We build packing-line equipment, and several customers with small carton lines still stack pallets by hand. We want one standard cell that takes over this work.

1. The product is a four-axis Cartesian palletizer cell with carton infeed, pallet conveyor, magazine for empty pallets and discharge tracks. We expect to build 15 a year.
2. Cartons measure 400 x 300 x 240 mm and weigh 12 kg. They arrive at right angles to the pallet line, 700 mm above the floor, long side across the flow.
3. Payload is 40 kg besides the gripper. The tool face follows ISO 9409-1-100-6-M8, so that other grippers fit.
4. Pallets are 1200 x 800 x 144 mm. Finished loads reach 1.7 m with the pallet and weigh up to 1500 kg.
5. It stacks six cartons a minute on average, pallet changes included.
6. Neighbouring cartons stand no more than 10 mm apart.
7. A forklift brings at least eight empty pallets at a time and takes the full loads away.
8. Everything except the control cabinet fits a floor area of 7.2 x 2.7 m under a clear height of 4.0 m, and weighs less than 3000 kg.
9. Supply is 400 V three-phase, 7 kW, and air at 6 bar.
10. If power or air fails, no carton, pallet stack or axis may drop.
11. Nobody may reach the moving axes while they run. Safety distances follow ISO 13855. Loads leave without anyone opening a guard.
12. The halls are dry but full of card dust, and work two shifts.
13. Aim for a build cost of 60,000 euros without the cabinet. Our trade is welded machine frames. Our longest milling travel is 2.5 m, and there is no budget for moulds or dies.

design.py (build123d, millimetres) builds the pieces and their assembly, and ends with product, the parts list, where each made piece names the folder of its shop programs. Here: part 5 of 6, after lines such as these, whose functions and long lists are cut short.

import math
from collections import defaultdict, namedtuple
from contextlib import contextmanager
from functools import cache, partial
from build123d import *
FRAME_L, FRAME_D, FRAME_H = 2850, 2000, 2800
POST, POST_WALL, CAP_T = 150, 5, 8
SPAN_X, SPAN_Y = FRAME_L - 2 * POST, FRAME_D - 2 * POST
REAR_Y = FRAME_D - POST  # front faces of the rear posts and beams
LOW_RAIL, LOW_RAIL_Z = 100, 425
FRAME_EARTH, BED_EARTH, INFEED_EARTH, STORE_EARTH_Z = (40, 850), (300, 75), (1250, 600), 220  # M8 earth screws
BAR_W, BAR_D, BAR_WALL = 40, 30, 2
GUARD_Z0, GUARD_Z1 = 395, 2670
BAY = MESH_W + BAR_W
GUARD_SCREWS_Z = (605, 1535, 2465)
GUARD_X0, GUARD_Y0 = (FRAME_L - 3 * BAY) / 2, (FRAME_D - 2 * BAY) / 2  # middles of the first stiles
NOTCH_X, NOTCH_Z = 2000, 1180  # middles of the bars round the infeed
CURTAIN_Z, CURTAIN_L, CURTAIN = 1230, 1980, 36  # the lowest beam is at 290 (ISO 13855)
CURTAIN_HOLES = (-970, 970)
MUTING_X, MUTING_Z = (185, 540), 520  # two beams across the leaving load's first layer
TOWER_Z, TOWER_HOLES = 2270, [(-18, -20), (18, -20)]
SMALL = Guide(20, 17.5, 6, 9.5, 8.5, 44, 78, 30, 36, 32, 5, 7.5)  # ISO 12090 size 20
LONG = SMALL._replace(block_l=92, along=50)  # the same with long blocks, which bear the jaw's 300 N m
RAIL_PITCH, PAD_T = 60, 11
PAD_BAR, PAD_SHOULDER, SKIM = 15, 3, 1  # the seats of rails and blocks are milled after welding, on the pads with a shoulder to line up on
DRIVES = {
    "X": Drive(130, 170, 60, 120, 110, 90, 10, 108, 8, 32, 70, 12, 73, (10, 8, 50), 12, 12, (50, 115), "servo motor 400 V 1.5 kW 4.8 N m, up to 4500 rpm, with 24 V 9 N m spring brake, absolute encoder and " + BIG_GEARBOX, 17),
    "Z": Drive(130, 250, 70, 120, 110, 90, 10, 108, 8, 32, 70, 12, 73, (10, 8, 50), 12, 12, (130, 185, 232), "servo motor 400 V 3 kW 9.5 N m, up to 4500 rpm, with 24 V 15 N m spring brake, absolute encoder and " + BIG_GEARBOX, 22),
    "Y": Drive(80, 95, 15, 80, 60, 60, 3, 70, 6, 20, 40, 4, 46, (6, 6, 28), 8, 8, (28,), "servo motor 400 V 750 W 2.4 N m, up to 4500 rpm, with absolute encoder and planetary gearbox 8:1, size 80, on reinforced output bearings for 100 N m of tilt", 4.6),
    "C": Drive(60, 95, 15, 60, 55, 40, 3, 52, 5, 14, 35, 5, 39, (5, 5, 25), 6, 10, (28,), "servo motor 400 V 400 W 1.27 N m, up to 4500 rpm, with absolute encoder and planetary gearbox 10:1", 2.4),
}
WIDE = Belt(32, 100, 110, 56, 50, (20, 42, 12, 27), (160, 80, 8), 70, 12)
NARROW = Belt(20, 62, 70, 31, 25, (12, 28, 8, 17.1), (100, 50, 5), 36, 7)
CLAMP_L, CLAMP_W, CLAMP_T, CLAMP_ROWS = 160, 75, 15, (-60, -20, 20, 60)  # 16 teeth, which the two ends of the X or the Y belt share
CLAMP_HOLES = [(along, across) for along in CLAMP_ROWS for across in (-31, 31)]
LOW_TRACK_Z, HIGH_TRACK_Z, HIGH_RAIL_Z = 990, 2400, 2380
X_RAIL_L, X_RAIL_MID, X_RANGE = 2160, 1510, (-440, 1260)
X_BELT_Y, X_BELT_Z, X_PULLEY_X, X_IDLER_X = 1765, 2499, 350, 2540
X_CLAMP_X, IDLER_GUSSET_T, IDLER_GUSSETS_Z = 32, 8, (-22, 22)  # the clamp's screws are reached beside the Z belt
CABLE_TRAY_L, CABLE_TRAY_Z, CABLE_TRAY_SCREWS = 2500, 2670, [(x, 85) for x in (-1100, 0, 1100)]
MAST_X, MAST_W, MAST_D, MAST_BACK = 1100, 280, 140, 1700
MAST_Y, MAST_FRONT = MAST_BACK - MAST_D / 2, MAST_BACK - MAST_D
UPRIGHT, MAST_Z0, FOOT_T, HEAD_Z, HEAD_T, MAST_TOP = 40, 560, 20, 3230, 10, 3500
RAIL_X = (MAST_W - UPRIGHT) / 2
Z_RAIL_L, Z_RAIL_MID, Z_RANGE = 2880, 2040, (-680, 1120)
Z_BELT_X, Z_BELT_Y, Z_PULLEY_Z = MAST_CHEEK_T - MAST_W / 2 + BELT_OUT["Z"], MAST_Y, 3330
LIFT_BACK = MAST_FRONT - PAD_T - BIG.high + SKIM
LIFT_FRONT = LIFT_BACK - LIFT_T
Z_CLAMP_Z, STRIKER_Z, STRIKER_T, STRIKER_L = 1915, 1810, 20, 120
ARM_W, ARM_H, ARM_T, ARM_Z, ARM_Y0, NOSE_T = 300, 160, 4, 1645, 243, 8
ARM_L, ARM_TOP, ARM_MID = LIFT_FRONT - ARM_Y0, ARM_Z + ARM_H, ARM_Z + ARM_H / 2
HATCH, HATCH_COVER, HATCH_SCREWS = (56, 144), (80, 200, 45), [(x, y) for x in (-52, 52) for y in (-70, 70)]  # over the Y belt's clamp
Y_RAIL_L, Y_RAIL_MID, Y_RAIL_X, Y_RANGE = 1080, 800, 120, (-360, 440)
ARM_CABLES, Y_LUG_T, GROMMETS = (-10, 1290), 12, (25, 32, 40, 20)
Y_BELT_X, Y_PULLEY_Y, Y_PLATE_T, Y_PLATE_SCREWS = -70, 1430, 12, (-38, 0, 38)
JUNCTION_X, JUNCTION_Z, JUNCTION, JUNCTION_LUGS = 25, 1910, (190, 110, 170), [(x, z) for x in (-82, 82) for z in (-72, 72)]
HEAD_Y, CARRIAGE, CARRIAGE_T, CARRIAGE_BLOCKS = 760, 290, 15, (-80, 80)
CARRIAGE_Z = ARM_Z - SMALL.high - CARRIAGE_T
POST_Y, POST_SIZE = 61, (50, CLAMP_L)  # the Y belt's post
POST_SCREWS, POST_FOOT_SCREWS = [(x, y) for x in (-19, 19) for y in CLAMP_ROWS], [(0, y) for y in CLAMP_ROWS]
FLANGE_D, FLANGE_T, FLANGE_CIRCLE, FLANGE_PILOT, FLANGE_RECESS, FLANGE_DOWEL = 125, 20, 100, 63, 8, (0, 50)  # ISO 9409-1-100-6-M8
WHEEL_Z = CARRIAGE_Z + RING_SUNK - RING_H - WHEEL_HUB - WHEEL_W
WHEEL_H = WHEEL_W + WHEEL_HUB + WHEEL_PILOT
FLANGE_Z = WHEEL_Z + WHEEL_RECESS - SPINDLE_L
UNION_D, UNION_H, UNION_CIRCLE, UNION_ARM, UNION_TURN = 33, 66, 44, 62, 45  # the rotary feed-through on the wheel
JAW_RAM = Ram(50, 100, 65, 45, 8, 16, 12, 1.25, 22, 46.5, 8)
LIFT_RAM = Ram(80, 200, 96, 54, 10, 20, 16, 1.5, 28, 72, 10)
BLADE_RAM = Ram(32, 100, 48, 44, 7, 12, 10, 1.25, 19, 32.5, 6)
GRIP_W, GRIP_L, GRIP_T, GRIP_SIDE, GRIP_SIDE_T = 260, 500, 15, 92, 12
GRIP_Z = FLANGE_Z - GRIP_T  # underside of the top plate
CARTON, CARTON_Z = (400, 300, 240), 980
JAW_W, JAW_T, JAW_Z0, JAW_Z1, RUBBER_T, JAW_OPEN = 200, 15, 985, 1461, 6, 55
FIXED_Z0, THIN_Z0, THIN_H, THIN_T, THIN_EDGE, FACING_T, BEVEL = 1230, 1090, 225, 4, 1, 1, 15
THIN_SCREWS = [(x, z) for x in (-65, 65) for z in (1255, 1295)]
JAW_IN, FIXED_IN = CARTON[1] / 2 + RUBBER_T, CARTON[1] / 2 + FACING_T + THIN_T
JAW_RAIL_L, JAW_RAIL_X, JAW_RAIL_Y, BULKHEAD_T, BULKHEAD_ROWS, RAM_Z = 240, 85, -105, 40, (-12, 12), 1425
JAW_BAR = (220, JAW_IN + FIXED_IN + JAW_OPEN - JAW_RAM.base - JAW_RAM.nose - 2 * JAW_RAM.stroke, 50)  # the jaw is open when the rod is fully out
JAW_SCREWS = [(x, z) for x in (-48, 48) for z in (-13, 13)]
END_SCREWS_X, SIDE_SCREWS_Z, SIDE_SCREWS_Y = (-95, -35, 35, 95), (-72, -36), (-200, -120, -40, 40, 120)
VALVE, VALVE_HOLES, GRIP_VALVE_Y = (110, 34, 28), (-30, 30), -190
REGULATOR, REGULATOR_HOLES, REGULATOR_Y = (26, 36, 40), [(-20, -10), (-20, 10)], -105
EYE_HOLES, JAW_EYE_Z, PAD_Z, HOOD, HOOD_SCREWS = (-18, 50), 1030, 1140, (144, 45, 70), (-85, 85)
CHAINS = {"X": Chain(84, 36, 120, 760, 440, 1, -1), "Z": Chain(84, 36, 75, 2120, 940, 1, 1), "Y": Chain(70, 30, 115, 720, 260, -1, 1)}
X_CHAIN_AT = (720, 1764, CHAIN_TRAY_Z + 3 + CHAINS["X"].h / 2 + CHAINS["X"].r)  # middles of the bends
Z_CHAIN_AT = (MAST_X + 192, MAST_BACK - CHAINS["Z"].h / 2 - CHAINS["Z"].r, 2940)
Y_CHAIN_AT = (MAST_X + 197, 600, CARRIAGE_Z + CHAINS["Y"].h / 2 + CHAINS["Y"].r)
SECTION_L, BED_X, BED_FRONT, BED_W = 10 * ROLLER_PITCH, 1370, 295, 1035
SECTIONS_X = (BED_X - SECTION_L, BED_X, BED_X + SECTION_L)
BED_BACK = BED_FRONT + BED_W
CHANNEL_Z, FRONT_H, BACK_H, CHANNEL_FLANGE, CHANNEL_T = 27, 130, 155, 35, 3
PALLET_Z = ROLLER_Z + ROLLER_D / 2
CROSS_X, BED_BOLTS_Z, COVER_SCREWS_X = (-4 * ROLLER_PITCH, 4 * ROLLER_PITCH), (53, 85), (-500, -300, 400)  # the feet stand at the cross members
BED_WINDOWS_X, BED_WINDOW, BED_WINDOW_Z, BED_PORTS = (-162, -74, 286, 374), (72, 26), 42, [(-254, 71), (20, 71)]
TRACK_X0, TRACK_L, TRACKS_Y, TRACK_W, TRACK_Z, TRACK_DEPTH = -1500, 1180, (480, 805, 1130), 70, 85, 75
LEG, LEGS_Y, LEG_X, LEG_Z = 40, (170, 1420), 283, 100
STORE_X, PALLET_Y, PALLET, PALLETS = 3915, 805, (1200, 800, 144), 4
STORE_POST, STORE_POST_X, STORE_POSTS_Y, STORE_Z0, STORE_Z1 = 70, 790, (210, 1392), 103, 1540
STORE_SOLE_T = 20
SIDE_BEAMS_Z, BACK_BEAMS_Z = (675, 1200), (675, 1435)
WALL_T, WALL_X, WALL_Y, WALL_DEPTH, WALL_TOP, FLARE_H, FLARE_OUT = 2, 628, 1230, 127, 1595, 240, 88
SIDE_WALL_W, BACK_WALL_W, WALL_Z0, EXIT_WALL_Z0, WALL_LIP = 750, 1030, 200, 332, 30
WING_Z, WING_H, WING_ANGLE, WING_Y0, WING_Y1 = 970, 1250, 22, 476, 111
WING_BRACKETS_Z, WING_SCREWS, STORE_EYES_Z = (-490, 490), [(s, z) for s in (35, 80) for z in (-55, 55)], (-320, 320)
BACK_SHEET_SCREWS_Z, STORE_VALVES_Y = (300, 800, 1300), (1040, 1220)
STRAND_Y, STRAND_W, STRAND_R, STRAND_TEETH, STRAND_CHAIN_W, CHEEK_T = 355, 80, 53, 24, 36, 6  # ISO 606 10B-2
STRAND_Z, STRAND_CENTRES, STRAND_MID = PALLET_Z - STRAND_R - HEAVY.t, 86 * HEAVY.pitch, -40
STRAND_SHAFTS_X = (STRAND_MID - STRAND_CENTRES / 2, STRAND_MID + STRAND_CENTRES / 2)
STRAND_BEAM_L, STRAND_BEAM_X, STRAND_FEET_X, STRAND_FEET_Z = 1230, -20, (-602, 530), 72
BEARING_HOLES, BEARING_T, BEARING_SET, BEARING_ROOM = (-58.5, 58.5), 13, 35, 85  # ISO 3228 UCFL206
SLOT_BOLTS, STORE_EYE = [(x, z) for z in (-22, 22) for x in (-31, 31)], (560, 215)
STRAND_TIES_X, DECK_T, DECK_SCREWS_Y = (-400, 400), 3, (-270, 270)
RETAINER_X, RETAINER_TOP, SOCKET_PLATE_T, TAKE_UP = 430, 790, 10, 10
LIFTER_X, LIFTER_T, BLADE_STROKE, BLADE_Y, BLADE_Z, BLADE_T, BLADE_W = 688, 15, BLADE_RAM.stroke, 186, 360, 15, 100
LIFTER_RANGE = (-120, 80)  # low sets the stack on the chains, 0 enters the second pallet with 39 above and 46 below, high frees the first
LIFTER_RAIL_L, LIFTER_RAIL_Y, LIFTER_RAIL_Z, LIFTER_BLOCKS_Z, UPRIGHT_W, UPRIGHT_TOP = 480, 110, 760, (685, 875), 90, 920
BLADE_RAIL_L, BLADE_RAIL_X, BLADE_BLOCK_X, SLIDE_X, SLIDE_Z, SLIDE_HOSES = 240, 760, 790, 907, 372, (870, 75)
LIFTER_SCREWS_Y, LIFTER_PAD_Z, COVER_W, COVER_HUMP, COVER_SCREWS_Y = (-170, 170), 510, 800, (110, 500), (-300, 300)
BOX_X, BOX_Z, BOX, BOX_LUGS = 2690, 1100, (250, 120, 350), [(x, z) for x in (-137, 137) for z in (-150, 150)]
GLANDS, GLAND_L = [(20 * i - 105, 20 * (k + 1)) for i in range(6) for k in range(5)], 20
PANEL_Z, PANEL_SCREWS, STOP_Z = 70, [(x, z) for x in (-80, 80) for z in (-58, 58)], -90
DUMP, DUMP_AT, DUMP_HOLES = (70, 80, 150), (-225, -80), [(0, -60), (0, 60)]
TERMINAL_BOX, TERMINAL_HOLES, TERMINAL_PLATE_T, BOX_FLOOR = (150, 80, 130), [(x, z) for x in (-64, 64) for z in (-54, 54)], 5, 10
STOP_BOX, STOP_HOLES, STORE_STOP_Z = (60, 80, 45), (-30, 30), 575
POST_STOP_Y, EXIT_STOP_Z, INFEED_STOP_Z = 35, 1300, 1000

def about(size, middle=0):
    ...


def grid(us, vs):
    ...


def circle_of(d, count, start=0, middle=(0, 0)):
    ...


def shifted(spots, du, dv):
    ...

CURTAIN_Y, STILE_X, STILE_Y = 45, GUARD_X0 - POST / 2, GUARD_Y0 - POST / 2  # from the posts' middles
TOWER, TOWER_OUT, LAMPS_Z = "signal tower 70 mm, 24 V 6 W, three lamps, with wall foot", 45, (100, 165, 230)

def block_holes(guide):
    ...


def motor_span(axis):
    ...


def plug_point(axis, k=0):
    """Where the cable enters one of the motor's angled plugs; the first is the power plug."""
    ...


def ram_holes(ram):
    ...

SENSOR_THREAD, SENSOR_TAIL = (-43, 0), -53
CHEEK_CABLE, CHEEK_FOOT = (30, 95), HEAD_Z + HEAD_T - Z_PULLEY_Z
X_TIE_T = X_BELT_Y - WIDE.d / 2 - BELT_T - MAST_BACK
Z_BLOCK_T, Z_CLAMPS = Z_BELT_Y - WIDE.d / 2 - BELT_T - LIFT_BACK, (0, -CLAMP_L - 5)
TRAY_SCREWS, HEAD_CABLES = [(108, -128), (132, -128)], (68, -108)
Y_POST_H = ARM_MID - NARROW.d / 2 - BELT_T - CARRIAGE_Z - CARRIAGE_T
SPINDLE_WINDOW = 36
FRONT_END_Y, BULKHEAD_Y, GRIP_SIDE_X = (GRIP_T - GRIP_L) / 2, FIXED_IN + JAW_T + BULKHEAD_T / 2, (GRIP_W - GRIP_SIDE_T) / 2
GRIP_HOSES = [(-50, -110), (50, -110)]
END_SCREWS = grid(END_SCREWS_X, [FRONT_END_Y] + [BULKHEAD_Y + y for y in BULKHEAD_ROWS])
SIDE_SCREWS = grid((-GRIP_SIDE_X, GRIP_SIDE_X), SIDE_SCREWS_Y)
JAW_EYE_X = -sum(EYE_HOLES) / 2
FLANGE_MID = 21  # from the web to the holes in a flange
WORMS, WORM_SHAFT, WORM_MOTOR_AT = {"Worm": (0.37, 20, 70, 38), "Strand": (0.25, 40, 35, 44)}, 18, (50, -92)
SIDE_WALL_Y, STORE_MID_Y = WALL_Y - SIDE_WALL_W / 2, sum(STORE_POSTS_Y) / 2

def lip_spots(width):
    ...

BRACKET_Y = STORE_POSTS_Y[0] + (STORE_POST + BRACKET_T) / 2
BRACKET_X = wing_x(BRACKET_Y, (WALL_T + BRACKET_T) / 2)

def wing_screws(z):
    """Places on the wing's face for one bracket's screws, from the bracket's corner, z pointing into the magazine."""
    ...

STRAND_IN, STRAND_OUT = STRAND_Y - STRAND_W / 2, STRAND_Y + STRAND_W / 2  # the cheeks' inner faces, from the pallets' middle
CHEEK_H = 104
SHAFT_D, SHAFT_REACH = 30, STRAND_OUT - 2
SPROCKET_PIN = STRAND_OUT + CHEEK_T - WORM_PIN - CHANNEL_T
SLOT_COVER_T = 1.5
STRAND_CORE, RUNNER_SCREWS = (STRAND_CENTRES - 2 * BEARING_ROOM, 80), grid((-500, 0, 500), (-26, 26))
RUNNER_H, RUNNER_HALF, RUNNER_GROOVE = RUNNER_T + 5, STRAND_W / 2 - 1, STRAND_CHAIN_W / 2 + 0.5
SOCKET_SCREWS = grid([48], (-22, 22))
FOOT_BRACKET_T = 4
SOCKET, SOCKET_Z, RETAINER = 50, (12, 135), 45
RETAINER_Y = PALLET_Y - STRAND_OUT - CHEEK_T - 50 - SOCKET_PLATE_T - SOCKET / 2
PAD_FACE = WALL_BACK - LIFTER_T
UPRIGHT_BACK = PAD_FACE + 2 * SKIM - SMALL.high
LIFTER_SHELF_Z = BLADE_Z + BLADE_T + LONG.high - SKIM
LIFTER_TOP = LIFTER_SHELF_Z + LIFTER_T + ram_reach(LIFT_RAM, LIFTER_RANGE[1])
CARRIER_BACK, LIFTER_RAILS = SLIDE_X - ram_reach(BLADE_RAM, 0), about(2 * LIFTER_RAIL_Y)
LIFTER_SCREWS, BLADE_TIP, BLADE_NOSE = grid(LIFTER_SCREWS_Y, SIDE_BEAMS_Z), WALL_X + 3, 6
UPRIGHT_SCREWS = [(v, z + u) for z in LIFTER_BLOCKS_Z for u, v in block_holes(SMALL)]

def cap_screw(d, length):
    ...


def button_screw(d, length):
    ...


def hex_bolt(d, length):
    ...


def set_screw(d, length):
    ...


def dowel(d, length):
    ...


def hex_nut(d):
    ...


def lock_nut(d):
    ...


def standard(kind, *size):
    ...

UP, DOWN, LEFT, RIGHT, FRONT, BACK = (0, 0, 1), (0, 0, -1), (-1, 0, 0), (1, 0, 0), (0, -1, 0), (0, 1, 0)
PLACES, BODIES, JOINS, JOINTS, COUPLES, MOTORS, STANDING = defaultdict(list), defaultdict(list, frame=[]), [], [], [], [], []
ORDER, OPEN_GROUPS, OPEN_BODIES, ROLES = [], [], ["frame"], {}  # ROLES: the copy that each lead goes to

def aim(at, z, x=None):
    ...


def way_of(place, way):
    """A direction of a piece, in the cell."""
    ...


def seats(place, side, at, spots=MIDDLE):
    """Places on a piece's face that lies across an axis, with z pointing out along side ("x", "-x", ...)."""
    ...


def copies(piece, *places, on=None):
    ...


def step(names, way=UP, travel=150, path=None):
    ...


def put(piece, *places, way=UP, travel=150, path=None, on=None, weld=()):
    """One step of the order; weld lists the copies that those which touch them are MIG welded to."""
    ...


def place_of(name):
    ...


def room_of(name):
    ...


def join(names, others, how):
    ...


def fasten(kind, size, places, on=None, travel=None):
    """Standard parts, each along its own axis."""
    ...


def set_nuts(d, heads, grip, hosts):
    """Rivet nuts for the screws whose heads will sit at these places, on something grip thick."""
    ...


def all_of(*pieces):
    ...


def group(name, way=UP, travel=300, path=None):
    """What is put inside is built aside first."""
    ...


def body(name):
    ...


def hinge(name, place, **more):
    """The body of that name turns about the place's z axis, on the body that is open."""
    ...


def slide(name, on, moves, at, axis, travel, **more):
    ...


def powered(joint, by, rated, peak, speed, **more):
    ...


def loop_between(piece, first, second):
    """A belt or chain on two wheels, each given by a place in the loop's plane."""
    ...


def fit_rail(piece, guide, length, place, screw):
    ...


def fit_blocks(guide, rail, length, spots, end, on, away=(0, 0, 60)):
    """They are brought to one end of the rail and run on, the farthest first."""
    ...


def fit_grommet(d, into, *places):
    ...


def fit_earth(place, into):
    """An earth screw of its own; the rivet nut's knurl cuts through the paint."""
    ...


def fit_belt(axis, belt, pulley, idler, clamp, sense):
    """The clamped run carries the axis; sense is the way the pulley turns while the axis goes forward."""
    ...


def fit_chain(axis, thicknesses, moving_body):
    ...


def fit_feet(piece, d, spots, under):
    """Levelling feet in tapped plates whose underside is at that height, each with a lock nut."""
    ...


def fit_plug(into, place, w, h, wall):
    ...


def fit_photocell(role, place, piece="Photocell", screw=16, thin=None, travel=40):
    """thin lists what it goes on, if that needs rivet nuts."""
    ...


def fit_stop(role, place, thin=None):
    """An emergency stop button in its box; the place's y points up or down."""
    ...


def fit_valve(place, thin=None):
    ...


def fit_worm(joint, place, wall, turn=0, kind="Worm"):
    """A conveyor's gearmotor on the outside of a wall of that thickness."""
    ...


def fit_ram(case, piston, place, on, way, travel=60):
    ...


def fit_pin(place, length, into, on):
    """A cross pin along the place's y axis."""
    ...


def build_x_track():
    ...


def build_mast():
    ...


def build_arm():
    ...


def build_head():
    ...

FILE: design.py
def build_gripper():
    plate, ram = Pos(MAST_X, HEAD_Y, GRIP_Z), Pos(MAST_X, HEAD_Y, RAM_Z)
    with group("gripper frame", DOWN, 200):
        top = put("Gripper plate", plate)
        join(put("Centring ring", plate, way=DOWN, travel=40), top, "press")
        join(put(standard(dowel, 8, 24), plate * Pos(*FLANGE_DOWEL, 1), travel=40), top, "press")
        fit_grommet(GROMMETS[0], top[0], *seats(plate, "z", GRIP_T, GRIP_HOSES))
        fit_valve(plate * Pos(0, GRIP_VALVE_Y, GRIP_T))
        put("Grip regulator", regulator := plate * Pos(0, REGULATOR_Y, GRIP_T), travel=50)
        fasten(cap_screw, (4, 12), seats(regulator, "z", 4, REGULATOR_HOLES), travel=60)
        for x in (-JAW_RAIL_X, JAW_RAIL_X):
            rail = plate * aim((x, JAW_RAIL_Y, 0), DOWN, BACK)
            fit_rail("Jaw rail", LONG, JAW_RAIL_L, rail, 20)
            fit_blocks(LONG, rail, JAW_RAIL_L, [JAW_BAR[1] / 2 - JAW_IN - JAW_RAIL_Y], 1, "jaw")
        put("Gripper bulkhead", plate * Pos(0, BULKHEAD_Y, 0), way=DOWN)
        put("Gripper end", plate * Pos(0, FRONT_END_Y, 0), way=DOWN)
        fasten(cap_screw, (8, 30), seats(plate, "z", GRIP_T, END_SCREWS))
        for side, name in ((-1, "-x"), (1, "x")):
            put("Gripper side", plate * Pos(side * GRIP_SIDE_X, 0, 0), way=(side, 0, 0))
            fasten(cap_screw, (6, 25), seats(plate, name, side * GRIP_W / 2, grid((FRONT_END_Y, BULKHEAD_Y), SIDE_SCREWS_Z)))
        fasten(cap_screw, (6, 30), seats(plate, "z", GRIP_T, SIDE_SCREWS))
    fasten(cap_screw, (8, 30), seats(plate, "-z", 0, circle_of(FLANGE_CIRCLE, 6)), travel=150)
    bar, front, back = plate * Pos(0, JAW_BAR[1] / 2 - JAW_IN, -SMALL.high), ram * Pos(0, -JAW_IN, 0) * Rot(0, 0, 180), ram * Pos(0, FIXED_IN, 0)
    with body("jaw"):
        with group("moving jaw", DOWN, 150):
            put("Jaw bar", bar)
            jaw = put("Moving jaw", front, way=FRONT)
            fasten(hex_bolt, (8, 30), seats(front, "y", JAW_T, JAW_SCREWS))  # low heads, which stay off the gripper's end
            join(put("Jaw pad", front * Pos(0, 0, PAD_Z - RAM_Z), way=BACK, travel=40), jaw, "glue")
            hood = front * Pos(0, JAW_T, JAW_EYE_Z - RAM_Z)
            fit_photocell("jaw", hood * aim((JAW_EYE_X, 0, 0), BACK, RIGHT), screw=20)
            put("Sensor hood", hood, way=FRONT, travel=80)
            fasten(button_screw, (5, 12), seats(hood, "y", 2, grid(HOOD_SCREWS, [0])))
            cylinder = fit_ram("Jaw cylinder", "Jaw piston", aim(back.position, FRONT, RIGHT), ("gripper", "jaw"), BACK)
        fasten(cap_screw, (5, 55), [seat for x in (-JAW_RAIL_X, JAW_RAIL_X) for seat in seats(bar, "-z", -JAW_BAR[2], [(x + v, u) for u, v in block_holes(LONG)])])
    with group("fixed jaw", DOWN, 150):
        put("Fixed jaw", back)
        blade = put("Jaw blade", thin := aim((MAST_X, HEAD_Y + FIXED_IN - THIN_T, THIN_Z0), BACK, LEFT), way=FRONT, travel=40)
        fasten(button_screw, (8, 16), seats(thin, "-z", 0, shifted(THIN_SCREWS, 0, -THIN_Z0)))
        join(put("Blade facing", thin, way=FRONT, travel=40), blade, "glue")
    fasten(cap_screw, (8, 55), seats(back, "y", JAW_T + BULKHEAD_T, JAW_SCREWS))
    fasten(cap_screw, (8, 70), seats(back, "y", JAW_T + BULKHEAD_T, ram_holes(JAW_RAM)))
    # The carton ends the closing stroke; without one the jaw closes 45 further
    slide("jaw", "gripper", "jaw", ram.position, FRONT, (0, JAW_OPEN))
    powered("jaw", cylinder, 1050, 1050, 300)


def build_robot():
    x_wheels = build_x_track()
    with body("mast"):
        z_wheels = build_mast()
    clamp = aim((MAST_X + X_CLAMP_X, MAST_BACK + X_TIE_T, X_BELT_Z), BACK, RIGHT)
    fit_belt("X", WIDE, *x_wheels, "Tapped belt clamp-1", 1)
    with body("mast"):
        put("Tapped belt clamp", clamp, path=[[0, 10, 0], [0, 0, 90]])
        fasten(cap_screw, (6, 25), seats(clamp, "-z", -X_TIE_T, CLAMP_HOLES))
        with body("lift"):
            y_wheels = build_arm()
            spacer = aim((MAST_X + Z_BELT_X, LIFT_BACK, Z_CLAMP_Z), BACK, UP)
            put("Z belt block", spacer, travel=340)
        fit_belt("Z", WIDE, *z_wheels, "Wide belt clamp-1", -1)
    with body("lift"):
        for along, screw, drop in zip(Z_CLAMPS, (90, 30), ([], [[0, 0, -100]])):
            clamp = spacer * Pos(along, 0, Z_BLOCK_T)
            put("Wide belt clamp", clamp, path=[[0, 10, 0], *drop, [90, 0, 0]])
            fasten(cap_screw, (6, screw), seats(clamp, "z", CLAMP_T, CLAMP_HOLES))
        box = Pos(MAST_X + JUNCTION_X, LIFT_FRONT, JUNCTION_Z)
        put("Junction box", box, way=FRONT)
        fasten(cap_screw, (6, 25), seats(box, "-y", -14, JUNCTION_LUGS), travel=140)
        with body("head"):
            build_head()
        fit_belt("Y", NARROW, *y_wheels, "Narrow belt clamp-1", -1)
    with body("head"):
        clamp = Pos(MAST_X + Y_BELT_X, HEAD_Y + POST_Y, CARRIAGE_Z + CARRIAGE_T + Y_POST_H)
        put("Narrow belt clamp", clamp, path=[[0, 0, 8], [70, 0, 0], [0, 170, 0], [0, 0, -400]])
        fasten(cap_screw, (5, 25), seats(clamp, "z", CLAMP_T, POST_SCREWS), travel=140)
    with body("lift"):
        hatch = Pos(MAST_X + Y_BELT_X, HEAD_Y + POST_Y, ARM_TOP)
        set_nuts(5, heads := seats(hatch, "z", 2, HATCH_SCREWS), 2, all_of("Arm"))
        put("Hatch cover", hatch, travel=60)
        fasten(button_screw, (5, 16), heads)
    with body("gripper"):
        build_gripper()
    fit_chain("X", (3, 5), "mast")
    with body("mast"):
        fit_chain("Z", (5, 4), "lift")
    with body("lift"):
        fit_chain("Y", (3, 4), "head")
    # Each slide names the cable chain that bends with it.
    slide("X", "frame", "mast", (MAST_X, REAR_Y - PAD_T, HIGH_RAIL_Z), RIGHT, X_RANGE, flexes="X cable chain-1")
    slide("Z", "mast", "lift", (MAST_X, MAST_FRONT - PAD_T, ARM_MID), UP, Z_RANGE, flexes="Z cable chain-1")
    slide("Y", "lift", "head", (MAST_X, HEAD_Y, ARM_Z), BACK, Y_RANGE, flexes="Y cable chain-1")
    # Motor torque x ratio x 0.95 over the pulley's pitch radius; the peak is 2.5 times that.
    for axis, rated, speed, more in (("X", 1070, 1400, {"brake": True}), ("Z", 2120, 1400, {"brake": True}), ("Y", 570, 1300, {}), ("C", 58, 350, {})):
        powered(axis, [f"{axis} servo-1", f"{axis} rotor-1"], rated, 2.5 * rated, speed, **more)


def build_store_conveyor():
    middle = Pos(STORE_X + STRAND_MID, PALLET_Y, STRAND_Z)
    at_y = lambda y: middle * Pos(0, y, 0)
    beam_y = STRAND_OUT + CHEEK_T + 25
    with group("magazine conveyor", UP, 400):
        cores = put("Strand core", at_y(-STRAND_Y), at_y(STRAND_Y))
        inner = put("Inner cheek", *[at_y(s * (STRAND_IN - CHEEK_T / 2)) for s in (-1, 1)], weld=cores)
        outer = put("Outer cheek", at_y(-STRAND_OUT - CHEEK_T / 2), weld=cores) + put("Motor cheek", at_y(STRAND_OUT + CHEEK_T / 2), weld=cores)
        ties = put("Strand tie", *[middle * Pos(x, 0, CHEEK_H / 2 - 25) * Rot(0, 0, 90) for x in STRAND_TIES_X], weld=inner)
        beams = put("Strand beam", *[Pos(STORE_X + STRAND_BEAM_X, PALLET_Y + s * beam_y, STRAND_Z) * Rot(90 * (s + 1), 0, 0) for s in (-1, 1)], weld=outer)
        spots = grid([STORE_X + x for x in STRAND_FEET_X], about(2 * (beam_y + 25) + LEG, PALLET_Y))
        put("Foot bracket", *[Pos(x, y, STRAND_FEET_Z) for x, y in spots], weld=beams)
        eye = Pos(STORE_X + STORE_EYE[0], PALLET_Y + beam_y + 25, STORE_EYE[1])
        put("Eye post", eye * Rot(0, 0, -90), weld=beams)
        for beam in beams:
            for side in (-1, 1):
                fit_plug(beam, place_of(beam) * aim((side * STRAND_BEAM_L / 2, 0, 0), (side, 0, 0), BACK), 50, 100, 4)
        fit_feet("Small foot", 12, spots, STRAND_FEET_Z)
        put(standard(hex_nut, 12), *[Pos(x, y, STRAND_FEET_Z + FOOT_BRACKET_T) for x, y in spots], travel=60)
        fit_photocell("magazine", eye * aim((0, 5, 0), BACK, RIGHT))
        fit_earth(aim((STORE_X - RETAINER_X - SOCKET_SCREWS[1][0], PALLET_Y + beam_y + 25, STRAND_Z + SOCKET_SCREWS[1][1]), BACK, LEFT), beams[1])
        runners = [at_y(s * STRAND_Y) * Pos(0, 0, STRAND_CORE[1] / 2) for s in (-1, 1)]
        set_nuts(4, heads := [seat for r in runners for seat in seats(r, "z", RUNNER_H, RUNNER_SCREWS)], RUNNER_H, cores)
        put("Chain runner", *runners)
        fasten(button_screw, (4, 30), heads)
        wheels = {}
        for x, piece, joint in zip(STRAND_SHAFTS_X, ("Head shaft", "Tail shaft"), ("magazine conveyor", "tail shaft")):
            shaft = aim((STORE_X + x, PALLET_Y, STRAND_Z), FRONT, RIGHT)
            ends = [shaft, shaft * Rot(0, 180, 0)]
            bearings = [end * Pos(0, 0, STRAND_IN - CHEEK_T) * Rot(180, 0, 0) for end in ends]
            wheels[joint] = put("Strand sprocket", *[end * Pos(0, 0, STRAND_Y) for end in ends], on=joint)
            motor = [fit_worm(joint, shaft * Pos(0, 0, -STRAND_OUT - CHEEK_T), CHEEK_T, kind="Strand")] if x < 0 else []
            for place in bearings:
                step(copies("Flange bearing", place) + copies("Bearing insert", place * Rot(0, 0, -90), on=joint), way_of(place, UP), 60)
                put(standard(hex_nut, 14), *seats(place, "-z", -CHEEK_T, grid(BEARING_HOLES, [0])), travel=80)
                fasten(hex_bolt, (14, 35), seats(place, "z", BEARING_T, grid(BEARING_HOLES, [0])))
            with body(joint):
                rod = put(piece, shaft, way=FRONT, travel=900)
                for place in bearings:
                    fasten(set_screw, (6, 8), seats(place * Rot(0, 0, -90), "x", SHAFT_D / 2 + 8, [(0, BEARING_SET)]))
            if not motor:
                hinge(joint, shaft)
            for end in ends:
                fit_pin(end * Pos(0, 0, SPROCKET_PIN), 45, wheels[joint] + rod + motor, joint)
        put("Slot cover", cover := Pos(STORE_X + STRAND_SHAFTS_X[1], PALLET_Y - STRAND_OUT, STRAND_Z), travel=100)
        for way, spots in ((DOWN, SLOT_BOLTS[:2]), (UP, SLOT_BOLTS[2:])):
            put(standard(hex_nut, 8), *seats(cover, "y", SLOT_COVER_T, spots), way=way, travel=50)
        fasten(hex_bolt, (8, 16), seats(cover, "-y", -CHEEK_T, SLOT_BOLTS))
        chains = [loop_between("Strand chain", place_of(a), place_of(b)) for a, b in zip(*wheels.values())]
        COUPLES.append({"follows": "tail shaft", "drive": "magazine conveyor", "between": [wheels["tail shaft"][0], wheels["magazine conveyor"][0]], "belt": chains[0]})
        deck = middle * Pos(0, 0, CHEEK_H / 2)
        set_nuts(6, heads := seats(deck, "z", DECK_T, grid(STRAND_TIES_X, DECK_SCREWS_Y)), DECK_T, ties)
        put("Strand deck", deck)
        fasten(button_screw, (6, 16), heads)
        for side in (-1, 1):
            x = STORE_X + side * RETAINER_X
            ear = Pos(x, RETAINER_Y + SOCKET / 2 + SOCKET_PLATE_T, STRAND_Z) * Rot(0, 90 * (1 - side), 0)
            foot = Pos(x, RETAINER_Y, SOCKET_Z[0])
            set_nuts(8, heads := seats(ear, "-y", -SOCKET_PLATE_T, SOCKET_SCREWS), SOCKET_PLATE_T, beams)
            with group(f"socket {side}", FRONT, 100):
                put("Retainer socket", foot, weld=put("Socket plate", ear), way=FRONT)
            fasten(hex_bolt, (8, 25), heads)
            with group(f"retainer {side}", UP, 200):
                bar = put("Retainer", foot)
                put("Retainer fin", foot * Pos(0, RETAINER / 2, RETAINER_TOP - 605 - SOCKET_Z[0]), weld=bar, way=BACK)
                fit_plug(bar[0], Pos(x, RETAINER_Y, RETAINER_TOP), RETAINER, RETAINER, 2)
            fasten(hex_bolt, (8, 60), seats(foot, "x", SOCKET / 2, [(0, 30)]))
            fasten(lock_nut, 8, seats(foot, "-x", -SOCKET / 2, [(0, 30)]))  # only run up: the bolt is a pin through two thin tubes


def build_lifter(name, place, beams):
    """It is built on the bench and screwed to the side beams from inside; the place's x points outward."""
    lifter, blades, inward = f"{name} lifter", f"{name} blades", way_of(place, LEFT)
    set_nuts(10, bolts := seats(place, "-x", PAD_FACE, LIFTER_SCREWS), LIFTER_T, beams)
    with group(f"{lifter} unit", inward, 320):
        put("Lifter bracket", top := place * Pos(LIFTER_X, 0, LIFTER_TOP), weld=put("Lifter pad", place), way=inward)
        for y in LIFTER_RAILS:
            rail = place * aim((PAD_FACE + SKIM, y, LIFTER_RAIL_Z), LEFT, UP)
            fit_rail("Lifter rail", SMALL, LIFTER_RAIL_L, rail, 20)
            fit_blocks(SMALL, rail, LIFTER_RAIL_L, [z - LIFTER_RAIL_Z for z in LIFTER_BLOCKS_Z], 1, lifter)
        lift = fit_ram("Lifter body", "Lifter ram", top * Rot(180, 0, 0), ("frame", lifter), DOWN)
        fasten(cap_screw, (10, 30), seats(top, "z", LIFTER_T, ram_holes(LIFT_RAM)))
        shelf, lug, uprights = place * Pos(0, 0, LIFTER_SHELF_Z), place * Pos(SLIDE_X, 0, SLIDE_Z), [place * Pos(UPRIGHT_BACK, y, 0) for y in LIFTER_RAILS]
        with body(lifter):
            with group(lifter, DOWN, 560):
                plate = put("Lifter shelf", shelf)
                put("Lifter upright", *uprights, weld=plate)
                put("Slide lug", lug, way=DOWN, weld=plate)
                fit_grommet(GROMMETS[1], plate[0], shelf * Pos(*SLIDE_HOSES, LIFTER_T))
                for y in (-BLADE_Y, BLADE_Y):
                    rail = shelf * aim((BLADE_RAIL_X, y, SKIM), DOWN, RIGHT)
                    fit_rail("Blade rail", LONG, BLADE_RAIL_L, rail, 20)
                    fit_blocks(LONG, rail, BLADE_RAIL_L, [BLADE_BLOCK_X - BLADE_RAIL_X], -1, blades)
                push = fit_ram("Blade slide body", "Blade slide ram", lug * aim((0, 0, 0), LEFT, BACK), (lifter, blades), DOWN)
                fasten(cap_screw, (6, 25), seats(lug, "x", 10, ram_holes(BLADE_RAM)))
                roots = [place * Pos(BLADE_BLOCK_X, y, BLADE_Z) for y in (-BLADE_Y, BLADE_Y)]
                with body(blades):
                    with group(blades, inward, 220):
                        put("Blade", *roots, weld=put("Blade carrier", place * Pos(CARRIER_BACK, 0, SLIDE_Z)), way=inward)
                    fasten(cap_screw, (5, 20), [seat for root in roots for seat in seats(root, "-z", 0, block_holes(LONG))])
            fasten(cap_screw, (5, 20), [seat for upright in uprights for seat in seats(upright, "-x", -LIFTER_T, UPRIGHT_SCREWS)])
    fasten(cap_screw, (10, 35), bolts)
    slide(lifter, "frame", lifter, (place * Pos(PAD_FACE, 0, LIFTER_RAIL_Z)).position, UP, LIFTER_RANGE)
    slide(blades, lifter, blades, lug.position, inward, (0, BLADE_STROKE))
    powered(lifter, lift, 2820, 2820, 100)  # half of a 300 kg stack and the carriage ask 1800 N
    powered(blades, push, 415, 415, 200)


def build_store():
    xs = about(2 * STORE_POST_X, STORE_X)
    corners = grid(xs, STORE_POSTS_Y)
    outward = {-1: Pos(STORE_X, PALLET_Y, 0) * Rot(0, 0, 180), 1: Pos(STORE_X, PALLET_Y, 0)}
    wings = {s: Pos(STORE_X + s * BRACKET_X, BRACKET_Y, WING_Z) * Rot(0, 90 * (1 - s), 0) for s in (-1, 1)}
    with group("magazine", path=[[0, 8, 0], [0, 0, 1000]]):
        posts = put("Store front post", *[Pos(x, STORE_POSTS_Y[0], STORE_Z0) * Rot(0, 0, turn) for x, turn in zip(xs, (180, 0))])
        posts += put("Store rear post", *[Pos(x, STORE_POSTS_Y[1], STORE_Z0) for x in xs])
        put("Store post sole", *[Pos(x, y, STORE_Z0) for x, y in corners], way=DOWN, weld=posts)
        put("Store post cap", *[Pos(x, y, STORE_Z1) for x, y in corners], weld=posts)
        beams = []
        for side, x in zip((-1, 1), xs):
            beams += put("Store side beam", *[Pos(x, STORE_MID_Y, z) * Rot(0, 90 * (1 - side), 0) for z in SIDE_BEAMS_Z], way=(side, 0, 0), weld=posts)
            put("Wing bracket", *[wings[side] * Pos(0, 0, z) for z in WING_BRACKETS_Z], way=BACK, travel=60, weld=posts)
        beams += put("Store rear beam", *[Pos(STORE_X, STORE_POSTS_Y[1], z) for z in BACK_BEAMS_Z], way=BACK, weld=posts)
        fit_feet("Large foot", 16, corners, STORE_Z0 - STORE_SOLE_T)
        fit_earth(aim((xs[0] - STORE_POST / 2, STORE_POSTS_Y[1], STORE_EARTH_Z), LEFT, FRONT), posts[2])
        sheet = Pos(STORE_X, STORE_POSTS_Y[1] + STORE_POST / 2, BACK_SHEET_SCREWS_Z[1])
        heads = seats(sheet, "y", 1.5, grid((-STORE_POST_X, STORE_POST_X), [z - BACK_SHEET_SCREWS_Z[1] for z in BACK_SHEET_SCREWS_Z]))
        set_nuts(6, heads, 1.5, posts)
        put("Store back sheet", sheet, way=BACK)
        fasten(button_screw, (6, 16), heads)
        for side, name in ((-1, "left"), (1, "right")):
            build_lifter(name, outward[side], beams)
            for y in STORE_VALVES_Y:
                fit_valve(aim((STORE_X + side * STORE_POST_X, y, SIDE_BEAMS_Z[0] + STORE_POST / 2), UP, BACK))
            cover = outward[side] * Pos(STORE_POST_X + STORE_POST / 2, 0, SIDE_BEAMS_Z[0])
            set_nuts(8, heads := seats(cover, "x", WALL_T, grid(COVER_SCREWS_Y, [0])), WALL_T, beams)
            put("Lifter cover", cover, way=(side, 0, 0))
            fasten(button_screw, (8, 20), heads)
        for piece, width, heights, place in (("Right wall", SIDE_WALL_W, SIDE_BEAMS_Z, Pos(STORE_X + WALL_X, SIDE_WALL_Y, WALL_TOP)),
                                             ("Left wall", SIDE_WALL_W, SIDE_BEAMS_Z, Pos(STORE_X - WALL_X, SIDE_WALL_Y, WALL_TOP) * Rot(0, 0, 180)),
                                             ("Back wall", BACK_WALL_W, BACK_BEAMS_Z, Pos(STORE_X, WALL_Y, WALL_TOP) * Rot(0, 0, 90))):
            set_nuts(8, heads := seats(place, "-x", WALL_DEPTH - WALL_T, grid(lip_spots(width), [z - WALL_TOP for z in heights])), WALL_T, beams)
            put(piece, place, way=way_of(place, LEFT), travel=200)
            fasten(button_screw, (8, 20), heads)
        for side, x in zip((-1, 1), xs):
            set_nuts(8, heads := [wings[side] * place for z in WING_BRACKETS_Z for place in wing_screws(z)], WALL_T, all_of("Wing bracket"))
            put("Entry wing", wings[side], way=FRONT, travel=200)
            fasten(button_screw, (8, 20), heads)
            for k, z in enumerate(STORE_EYES_Z):
                role, piece = (f"mouth {k}", "Safety beam") if side > 0 else ("reflector", "Reflector")
                fit_photocell(role, aim((x + side * STORE_POST / 2, STORE_POSTS_Y[0], WING_Z + z), (side, 0, 0), UP), piece, 20, posts)
        fit_stop("magazine stop", aim((xs[1] + STORE_POST / 2, STORE_POSTS_Y[0], STORE_STOP_Z), RIGHT, BACK), posts)

def fit_guard(name, place, bays, notched=False, path=None):
    """A welded guard; the place is the middle of its first stile's foot, with y pointing into the cell."""
    out, height = way_of(place, FRONT), GUARD_Z1 - GUARD_Z0
    at = lambda x, z=0: place * Pos(x, 0, z)
    level = lambda x, z: at(x + BAR_W / 2, z) * Rot(0, 90, 0)
    notch_x, notch_z = NOTCH_X - GUARD_X0, NOTCH_Z - GUARD_Z0
    spots = [(x, z - GUARD_Z0) for x, z in grid((0, bays * BAY), GUARD_SCREWS_Z) if not (notched and x and z < NOTCH_Z)]
    posts = all_of("Front left post", "Front right post", "Rear left post", "Rear right post")
    set_nuts(8, heads := seats(place, "-y", BAR_D / 2 - BAR_WALL, spots), BAR_WALL, posts)
    with group(name, out, 200, path):
        bars = put("Guard stile", *[at(x) for x in ([0] if notched else [0, bays * BAY])])
        bars += put("Short guard stile", at(bays * BAY, notch_z - BAR_W / 2)) if notched else []
        heights = [height - BAR_W / 2] + ([] if notched else [BAR_W / 2])
        bars += put("Long guard rail" if bays == 3 else "Short guard rail", *[level(0, z) for z in heights], way=out, weld=bars)
        if notched:
            bars += put("Guard sill", level(0, BAR_W / 2), way=out, weld=bars)
            bars += put("Notch stile", at(notch_x), way=out, weld=bars)
            put("Stile cap", at(notch_x, notch_z + BAR_W / 2), weld=bars[-1:])
            bars += put("Notch rail", level(notch_x, notch_z), way=out, weld=bars)
        bars += put("Guard mullion", *[at(k * BAY, BAR_W) for k in range(1, bays)], way=out, weld=bars)
        for k in range(bays):
            put("Notched mesh" if notched and k == bays - 1 else "Guard mesh", at(k * BAY + BAR_W / 2, BAR_W), way=out, weld=bars)
        for stile in (bar for bar in bars if "guard stile" in bar.lower()):
            fit_plug(stile, place_of(stile) * Pos(0, 0, room_of(stile)[2][1] - room_of(stile)[2][0]), BAR_W, BAR_D, BAR_WALL)
    fasten(cap_screw, (8, 20), heads, travel=60)


def build_guards():
    fit_guard("front guard", Pos(GUARD_X0, -BAR_D / 2, GUARD_Z0), 3, notched=True)
    fit_guard("right guard", Pos(FRAME_L + BAR_D / 2, GUARD_Y0, GUARD_Z0) * Rot(0, 0, 90), 2)
    fit_guard("rear guard", Pos(FRAME_L - GUARD_X0, FRAME_D + BAR_D / 2, GUARD_Z0) * Rot(0, 0, 180), 3, path=[[0, 5, 0], [0, 0, 2500]])
    curtains = [Pos(-CURTAIN / 2, y, CURTAIN_Z) for y in (POST / 2 + CURTAIN_Y, FRAME_D - POST / 2 - CURTAIN_Y)]
    put("Light curtain", *curtains, way=LEFT)
    fasten(cap_screw, (5, 45), [seat for c in curtains for seat in seats(c, "-x", -CURTAIN / 2, grid([0], CURTAIN_HOLES))])
    tower = Pos(-TOWER_OUT, FRAME_D - POST / 2 - CURTAIN_Y + 5, TOWER_Z)
    step(copies("Signal tower", tower) + copies("Pale lamp", *[tower * Pos(0, 0, z) for z in LAMPS_Z[:2]]) + copies("Amber lamp", tower * Pos(0, 0, LAMPS_Z[2])), LEFT)
    fasten(cap_screw, (5, 12), seats(tower, "-x", TOWER_OUT - 6, TOWER_HOLES))
    box = Pos(BOX_X, FRAME_D + 46, BOX_Z)
    put("Connection box", box, way=BACK)
    fasten(cap_screw, (6, 12), seats(box, "y", 4, BOX_LUGS))
    put("Touch panel", panel := box * Pos(0, BOX[1], PANEL_Z), way=BACK)
    fasten(cap_screw, (4, 16), seats(panel, "y", 8, PANEL_SCREWS))
    put("Stop button", box * aim((0, BOX[1], STOP_Z), BACK), way=BACK)
    put("Dump valve", valve := box * Pos(DUMP_AT[0], 0, DUMP_AT[1]), way=BACK)
    fasten(cap_screw, (6, 30), seats(valve, "y", 24, DUMP_HOLES), travel=100)
    fit_stop("exit stop", aim((0, FRAME_D - POST / 2 + POST_STOP_Y, EXIT_STOP_Z), LEFT, FRONT))
    fit_stop("infeed stop", aim((FRAME_L - POST, POST / 2 + POST_STOP_Y, INFEED_STOP_Z), LEFT, FRONT))


PALLET_RUN = STORE_X - PALLET[0] / 2 - SECTIONS_X[0] - CROSS_X[1] - 13
STACK_RISE = BLADE_Z + BLADE_T + LIFTER_RANGE[1] - (PALLET_Z + PALLET[2] + 100)  # the pallets' fork openings are 100 high


def load_work():
    for k in range(PALLETS):
        put("Pallet", Pos(STORE_X, PALLET_Y, PALLET_Z + k * PALLET[2]), travel=1900, on="stack" if k else "pallet")
    JOINS.extend([f"Pallet-{k + 1}", f"Pallet-{k}", "rests"] for k in range(2, PALLETS))
    # The lowest pallet only lies on the conveyors, which carry it off as far as the stoppers.
    slide("pallet", "frame", "pallet", (STORE_X, PALLET_Y, PALLET_Z), LEFT, (0, PALLET_RUN), loose=True)
    slide("stack", "frame", "stack", (STORE_X, PALLET_Y, PALLET_Z + PALLET[2]), UP, (0, STACK_RISE), loose=True)
    put("Carton", Pos(MAST_X, HEAD_Y, CARTON_Z), way=DOWN, travel=300, on="gripper")


# ---------------------------------------------------------------- cables and hoses

SERVO_LEAD, SIGNAL_LEAD, MOTOR_LEAD, EYE_LEAD, HOSE = "#e07a1c rubber", "dark grey rubber", "black rubber", "#e0661c rubber", "black plastic"
EARTH_LEAD = "#86a028 rubber"
CABLES, OUTLETS = [], iter(GLANDS)
DUCT_LANES = iter(grid([REAR_Y + 45 + s for s in (-15, 0, 15)], [LOW_RAIL_Z - LOW_RAIL + s for s in (-30, -8, 14)]))
FLOOR_LANES = iter(range(0, 120, 10))
UNDER_RAIL, PLUGGED = LOW_RAIL_Z - 75, 3


def on(name, *spot):
    """A point of a copy, in the cell."""
    return tuple((place_of(name) * Pos(*spot)).position)


def cable(d, finish, *route):
    """The route lists corners (x, y, z) or (x, y, z, radius), and the name of each body that it passes on to."""
    corners, holder = [], "frame"
    for item in route:
        if isinstance(item, str):
            holder = item
        else:
            corners.append((holder, Vector(item[:3]), item[3] if len(item) > 3 else 4 * d))
    legs = [b[1] - a[1] for a, b in zip(corners, corners[1:])]
    through = [(corners[0][0], corners[0][1] - legs[0].normalized() * PLUGGED, legs[0])]
    for k, ((holder, corner, radius), before, after) in enumerate(zip(corners[1:], legs, legs[1:])):
        rooms = before.length * (0.49 if k else 0.95), after.length * (0.49 if k < len(legs) - 2 else 0.95)
        cut = min(radius * math.tan(math.radians(before.get_angle(after)) / 2), *rooms)
        through += [(holder, corner - before.normalized() * cut, before)] * (cut > 1) + [(holder, corner + after.normalized() * cut, after)]
    through.append((corners[-1][0], corners[-1][1] + legs[-1].normalized() * PLUGGED, legs[-1]))
    CABLES.append({"d": d, "finish": finish, "through": [[holder, [round(v, 1) for v in at], [round(v, 3) for v in way.normalized()]] for holder, at, way in through]})


def from_box(z, y=None):
    """Down from the next gland of the connection box to that height, and forward to y."""
    x, back, gland = on("Connection box-1", *next(OUTLETS), -BOX[2] / 2 - GLAND_L)
    return [(x, back, gland), (x, back, z)] + ([(x, y, z)] if y else [])


def by_duct(x, y):
    """Along the floor duct to x, and forward to y."""
    lane, z = next(DUCT_LANES)
    return from_box(z, lane) + [(x, lane, z), (x, y, z)]


def by_floor(x, y):
    """On the floor round the post's foot, behind the conveyors to x, and on to y."""
    route, lane = from_box(6), next(FLOOR_LANES)
    turn, behind = FRAME_L + 100 + lane if x > FRAME_L else SPAN_X, STORE_POSTS_Y[1] + 130 + lane
    return route + [(turn, route[-1][1], 6), (turn, behind, 6), (x, behind, 6), (x, y, 6)]


def in_chain(axis, lane, moving_body):
    c, name = CHAINS[axis], f"{axis} cable chain-1"
    return [on(name, c.fixed, lane, -c.r), moving_body, (*on(name, -c.r, lane, -c.r), c.r), (*on(name, -c.r, lane, c.r), c.r), on(name, c.moving, lane, c.r)]


def onto_mast(lane):
    y, z = X_CHAIN_AT[1] + lane, X_CHAIN_AT[2] - CHAINS["X"].r
    route = from_box(UNDER_RAIL, y)
    return route[:2] + [(SPAN_X + 120, REAR_Y + 120, UNDER_RAIL), (SPAN_X + 120, y, UNDER_RAIL), (SPAN_X + 120, y, z)] + in_chain("X", lane, "mast")


def onto_lift(lane, z_lane):
    x, (_, y, z) = Z_CHAIN_AT[0] + z_lane, on("X cable chain-1", 0, lane, CHAINS["X"].r)
    return onto_mast(lane) + [(x, y, z), (x, y, z - 110), (x, MAST_BACK - CHAINS["Z"].h / 2, z - 110)] + in_chain("Z", z_lane, "lift")


def onto_head(lane, rise):
    """Through the Y chain, back under its tray, clear of the turning gripper's valve, and up through the carriage."""
    x, y, z = on("Y cable chain-1", CHAINS["Y"].moving + 50, lane, CHAINS["Y"].r)
    hole, low = Vector(on("Head carriage-1", *HEAD_CABLES, 0)) + Vector(0, (x - Y_CHAIN_AT[0]) * -0.55, 0), z - 60
    return in_chain("Y", lane, "head") + [(x, y, z), (x, y, low), (x, hole.Y, low), (hole.X, hole.Y, low), (hole.X, hole.Y, CARRIAGE_Z + rise)]


def onto_union(lane, x):
    """It ends on the feed-through's stator."""
    route, top = onto_head(lane, 100), (MAST_X + x, HEAD_Y, WHEEL_Z + WHEEL_H + UNION_H)
    return route + [beside(top, z=route[-1][2]), top]


def from_union(x):
    """From the feed-through's rotor down the spindle and out of its window."""
    z = FLANGE_Z + SPINDLE_WINDOW
    return ["gripper", (MAST_X + x, HEAD_Y + 7, WHEEL_Z + WHEEL_H), (MAST_X + x, HEAD_Y + 7, z, 18), (MAST_X + x, HEAD_Y - 62, z)]


def to_plug(axis, reach):
    x, y, z = plug_point(axis)
    return [on(f"{axis} servo-1", x, y, z + reach), on(f"{axis} servo-1", x, y, z)]


def to_terminals(joint):
    x, z = WORM_MOTOR_AT[0], WORM_MOTOR_AT[1] - 72
    return [on(ROLES[joint], x, 20, z), on(ROLES[joint], x, 130, z)]


def to_flank(role, side, z, reach=50):
    """Into a gland in the flank of a terminal box."""
    return [on(ROLES[role], side * (TERMINAL_BOX[0] / 2 + out), -TERMINAL_BOX[1] / 2, z) for out in (reach, 0)]


def to_port(k, port, reach=32):
    return [on(f"Air valve-{k}", 16 * port, 0, VALVE[2] + 10 + reach), on(f"Air valve-{k}", 16 * port, 0, VALVE[2] + 10)]


def to_coil(k, end, reach=30):
    return [on(f"Air valve-{k}", end * (VALVE[0] / 2 + reach), 0, VALVE[2] / 2), on(f"Air valve-{k}", end * VALVE[0] / 2, 0, VALVE[2] / 2)]


def to_sensor(name, tail, reach=45):
    return [on(name, 0, 0, tail + math.copysign(reach, tail)), on(name, 0, 0, tail)]


def to_eye(role, reach=45):
    return to_sensor(ROLES[role], 58, reach)


def beside(spot, x=None, y=None, z=None):
    return tuple(old if new is None else new for old, new in zip(spot, (x, y, z)))


def branch(axis, holder, reach):
    """The hybrid cable's encoder and brake cores leave it before the power plug."""
    d, name = DRIVES[axis], f"{axis} servo-1"
    for k, back in enumerate(d.plugs[1:], 1):
        tip, z, (x, _, mouth) = plug_point(axis, k)[0] + 0.11 * d.frame, motor_span(axis)[1] - back, plug_point(axis)
        out = x + 22 + 8 * k
        cable(6, SIGNAL_LEAD, holder, on(name, tip, 0, z), on(name, out, 0, z), on(name, out, 0, mouth + reach), on(name, x, 0, mouth + reach))


def wire_robot():
    plug = to_plug("X", 45)
    behind = beside(plug[0], y=REAR_Y - 9)
    left, right = [(x, REAR_Y - 55, CABLE_TRAY_Z + 9) for x in (POST + 10, FRAME_L - POST - 10)]
    riser = beside(right, y=X_BELT_Y - 75, z=UNDER_RAIL - 40)
    over = lambda end, inward: [beside(end, z=end[2] + 45), beside(end, x=end[0] + inward * 200)][::-inward]
    cable(12, SIGNAL_LEAD, *from_box(riser[2], riser[1]), riser, beside(riser, z=right[2] + 45), *over(right, -1), *over(left, 1),
          beside(behind, x=left[0], z=behind[2] + 120), beside(behind, x=left[0]), behind, *plug)
    branch("X", "frame", 20)
    branch("Z", "mast", 30)
    sensor, x = to_sensor("Home sensor-1", SENSOR_TAIL), POST + 80
    cable(5, SIGNAL_LEAD, *by_duct(x, sensor[0][1]), beside(sensor[0], x=x), *sensor)
    route, gland = onto_mast(-26), Vector(on("Drive cheek-1", 0, *CHEEK_CABLE))
    # The Z motor's lead is tied to the right upright every 300, away from the belt; the ties and their mounts are left out
    turn, tied = beside(route[-1], x=MAST_X + 120), (MAST_X + RAIL_X - UPRIGHT / 2 - 12, gland.Y)
    cable(13, SERVO_LEAD, *route, turn, beside(turn, z=890), (MAST_X + 60, gland.Y, 890), (*tied, 1040), (*tied, gland.Z), tuple(gland - Vector(50, 0, 0)), *to_plug("Z", 60))
    route, sensor = onto_mast(-15), on("Home sensor-2", 0, 0, SENSOR_TAIL)
    turn = beside(route[-1], x=MAST_X + 150)
    cable(5, SIGNAL_LEAD, *route, turn, beside(turn, z=sensor[2]), beside(sensor, y=turn[1]), sensor)
    run, hole, plug = Y_CHAIN_AT[2] + CHAINS["Y"].r, (MAST_X + ARM_CABLES[0], ARM_CABLES[1]), to_plug("Y", 65)
    route = onto_lift(-5, -13)
    cable(10, SERVO_LEAD, *route, beside(route[-1], z=run), beside(route[-1], y=LIFT_FRONT - 30, z=run), beside(route[-1], y=hole[1] + 60, z=run + 35), (*hole, run + 35), (*hole, ARM_MID), *plug)
    route = onto_lift(7, 0)
    cable(10, SERVO_LEAD, *route, beside(route[-1], z=run), *onto_head(Y_CHAIN_AT[0] - route[-1][0], 58), *to_plug("C", 46))
    route = onto_lift(18, 24)
    cable(6, HOSE, *route, beside(route[-1], z=run), *onto_union(Y_CHAIN_AT[0] - route[-1][0], -8))
    way, level = from_union(-3.2), GRIP_Z + GRIP_T + VALVE[2] + 5  # the banjos lie sideways
    inlet, outlet = [(MAST_X, HEAD_Y + REGULATOR_Y + s, level) for s in about(REGULATOR[1])]
    opening, supply, closing = [[(MAST_X + 16 * port, HEAD_Y + GRIP_VALVE_Y + y, level) for y in (6, 26)] for port in (-1, 0, 1)]
    cable(6, HOSE, *way, *[beside(end, x=MAST_X - 22) for end in (outlet, inlet)], *supply[::-1])
    cable(6, HOSE, "gripper", *closing, beside(inlet, y=inlet[1] - 16), inlet)
    # The junction box takes the bus and 24 V, and serves the Y sensor and the gripper.
    route, flank = onto_lift(27, 13), on("Junction box-1", JUNCTION[0] / 2, -JUNCTION[1] / 2, -48)
    cable(8, SIGNAL_LEAD, *route, beside(route[-1], z=flank[2]), beside(flank, x=route[-1][0]), flank)
    flank, coil, way = beside(flank, y=flank[1] - 30, z=run), to_coil(2, 1), from_union(3.2)
    cable(6, SIGNAL_LEAD, "lift", flank, beside(flank, x=Y_CHAIN_AT[0] + 8), *onto_union(-8, 8))
    cable(6, SIGNAL_LEAD, *way, beside(coil[0], y=way[-1][1], z=way[-1][2] - 6), *coil)
    lid, sensor = on("Junction box-1", -45, -JUNCTION[1], -50), to_sensor("Home sensor-3", SENSOR_TAIL, 30)
    down = (hole[0] - 9, hole[1] + 2)
    cable(5, SIGNAL_LEAD, "lift", lid, (*down, lid[2]), (*down, ARM_MID + 30), beside(sensor[0], y=down[1], z=ARM_MID), *sensor)
    drops, turn = [beside(on("Gripper plate-1", *spot, 0), z=level) for spot in GRIP_HOSES], beside(outlet, y=outlet[1] + 19)
    starts = [*opening, beside(drops[0], y=drops[0][1] - 30)], [outlet, turn, beside(turn, x=drops[1][0])]
    for side, start, drop, depth in zip((-1, 1), starts, drops, (15, JAW_RAM.base + JAW_RAM.stroke - 15)):
        inlet, low = on("Jaw cylinder-1", side * JAW_RAM.size / 2, 0, depth), GRIP_Z - 14
        cable(6, HOSE, "gripper", *start, drop, beside(drop, z=low), beside(inlet, x=drop[0] + side * 10, z=low), beside(inlet, x=drop[0] + side * 10), inlet)
    # An angled plug takes the jaw's lead off sideways, so that it clears the infeed; it rises beside the gripper
    coil, eye = to_coil(2, -1, 110), on(ROLES["jaw"], 6, 0, 52)
    cable(7, MOTOR_LEAD, "gripper", *coil[::-1], (MAST_X - 190, HEAD_Y - 215, 1270, 260), "jaw", (*beside(eye, x=MAST_X - 125), 40), eye)


def wire_conveyors():
    box = to_terminals("pallet conveyor")
    route = by_duct(box[0][0], box[0][1] + 130)
    cable(10, MOTOR_LEAD, *route, beside(route[-1], z=box[0][2]), *box)
    box = to_terminals("infeed")
    route = from_box(UNDER_RAIL - 25, 1650)
    cable(10, MOTOR_LEAD, *route, beside(route[-1], z=520), beside(box[0], y=1650, z=520), beside(box[0], z=520), box[1])
    box = to_terminals("magazine conveyor")
    cable(10, MOTOR_LEAD, *by_floor(*box[0][:2]), box[1])
    #.
    gland, route = to_flank("infeed terminals", -1, 45, 60), from_box(UNDER_RAIL - 12, 1465)
    riser = beside(route[-1], x=gland[0][0])
    cable(9, MOTOR_LEAD, *route, riser, beside(riser, z=gland[0][2]), *gland)
    eye, gland = to_eye("entry"), to_flank("infeed terminals", -1, -10)
    cable(5, EYE_LEAD, *eye[::-1], beside(eye[0], z=gland[0][2]), beside(gland[0], x=eye[0][0]), gland[1])
    eye, gland = to_eye("carton", 55), to_flank("infeed terminals", 1, 45)
    cable(5, EYE_LEAD, *eye[::-1], beside(eye[0], z=gland[0][2]), beside(gland[0], y=eye[0][1]), *gland)
    foot, gland = on(ROLES["infeed stop"], 0, -STOP_BOX[1] / 2, 15), to_flank("infeed terminals", 1, -10)
    cable(6, SIGNAL_LEAD, foot, beside(foot, z=gland[0][2]), *gland)
    #.
    gland, aisle = to_flank("bed terminals", 1, 25), BED_BACK + 260
    route = by_duct(234, aisle)
    cable(9, MOTOR_LEAD, *route, beside(route[-1], x=gland[0][0], z=gland[0][2]), *gland)
    tail, gland, between = to_eye("discharge")[1], to_flank("bed terminals", 1, -25, 65), (TRACK_X0 + TRACK_L - 60, sum(TRACKS_Y[1:]) / 2, 6)
    cable(5, EYE_LEAD, tail, beside(tail, z=6), beside(between, x=tail[0]), between, beside(between, y=aisle), (gland[0][0], aisle, 6), beside(gland[0], y=aisle), *gland)
    # The stoppers' valve is fed along the front channel.
    window, face, within = CHANNEL_Z + BED_WINDOW_Z, BED_FRONT - CHANNEL_FLANGE - 12, BED_FRONT - FLANGE_MID
    route, coil = by_floor(SECTIONS_X[1] + BED_WINDOWS_X[3], 500), to_coil(1, 1, 25)
    cable(9, MOTOR_LEAD, *route, beside(route[-1], y=420, z=window), beside(route[-1], y=within, z=window), (1300, within, window - 20, 300), (980, within, window + 15, 100), (880, face, window + 25, 100), beside(coil[0], y=face), *coil)
    eye, coil = to_eye("pallet"), to_coil(1, -1, 25)
    cable(5, MOTOR_LEAD, *eye[::-1], (*beside(coil[0], y=face - 8, z=PALLET_Z + 30), 80), beside(coil[0], y=face - 8), *coil)
    route, port, rail, loop = from_box(UNDER_RAIL, REAR_Y - 100), to_port(1, 0), LOW_RAIL + 14, (POST + 25, POST + 15)
    side = FRAME_L - POST - 12
    inside = [(side, REAR_Y - 200, LOW_RAIL_Z), (side, rail, LOW_RAIL_Z), (620, rail, LOW_RAIL_Z)]
    cable(12, HOSE, *route, *inside, (480, loop[1], UNDER_RAIL, 200), (*loop, UNDER_RAIL, 130), (*loop, window, 130), (560, port[0][1] - 10, window), *port)
    for side in (-1, 1):
        port, spot = to_port(1, side), (side * 10, 40 + side * 18)
        inlet, x = on("Stopper body-1", -38, *spot), SECTIONS_X[0] + BED_WINDOWS_X[3] + 6 + side * 10
        cable(6, HOSE, *port[::-1], beside(port[0], x=x, z=window), (x, inlet[1] - 110, window), beside(inlet, y=inlet[1] - 70, z=window + 20), beside(inlet, y=inlet[1] - 30), inlet)
        cable(6, HOSE, on("Stopper body-1", 38, *spot), on("Stopper body-2", -38, *spot))


def wire_safety():
    feet = [on("Light curtain-1", 0, 0, -CURTAIN_L / 2), on("Light curtain-2", 0, 0, -CURTAIN_L / 2), on("Signal tower-1", 0, 0, 0), on(ROLES["exit stop"], 0, -STOP_BOX[1] / 2, 22)]
    for k, foot in enumerate(feet):
        route, z = by_duct(205 + 8 * k, 1740 - 10 * k), 140 - 10 * k
        corner = beside(route[-1], x=foot[0], z=z if k else 6)
        under = [] if k else [beside(corner, y=230), beside(corner, y=230, z=z)]
        cable(6, SIGNAL_LEAD, *route, beside(route[-1], z=corner[2]), corner, *under, beside(foot, z=z), foot)
    for k in range(len(MUTING_X)):
        eye = to_eye(f"muting {k}", 60 + 10 * k)
        route = by_duct(240 + 8 * k, eye[0][1])
        cable(5, EYE_LEAD, *route, beside(route[-1], z=MUTING_Z), *eye)
    for d, finish, z in ((12, HOSE, 40), (12, HOSE, 0), (6, SIGNAL_LEAD, -40)):  # air to the dump valve and back to the box's manifold
        port = on("Dump valve-1", DUMP[0] / 2, DUMP[1] / 2, z)
        cable(d, finish, beside(port, x=BOX_X - BOX[0] / 2), port)
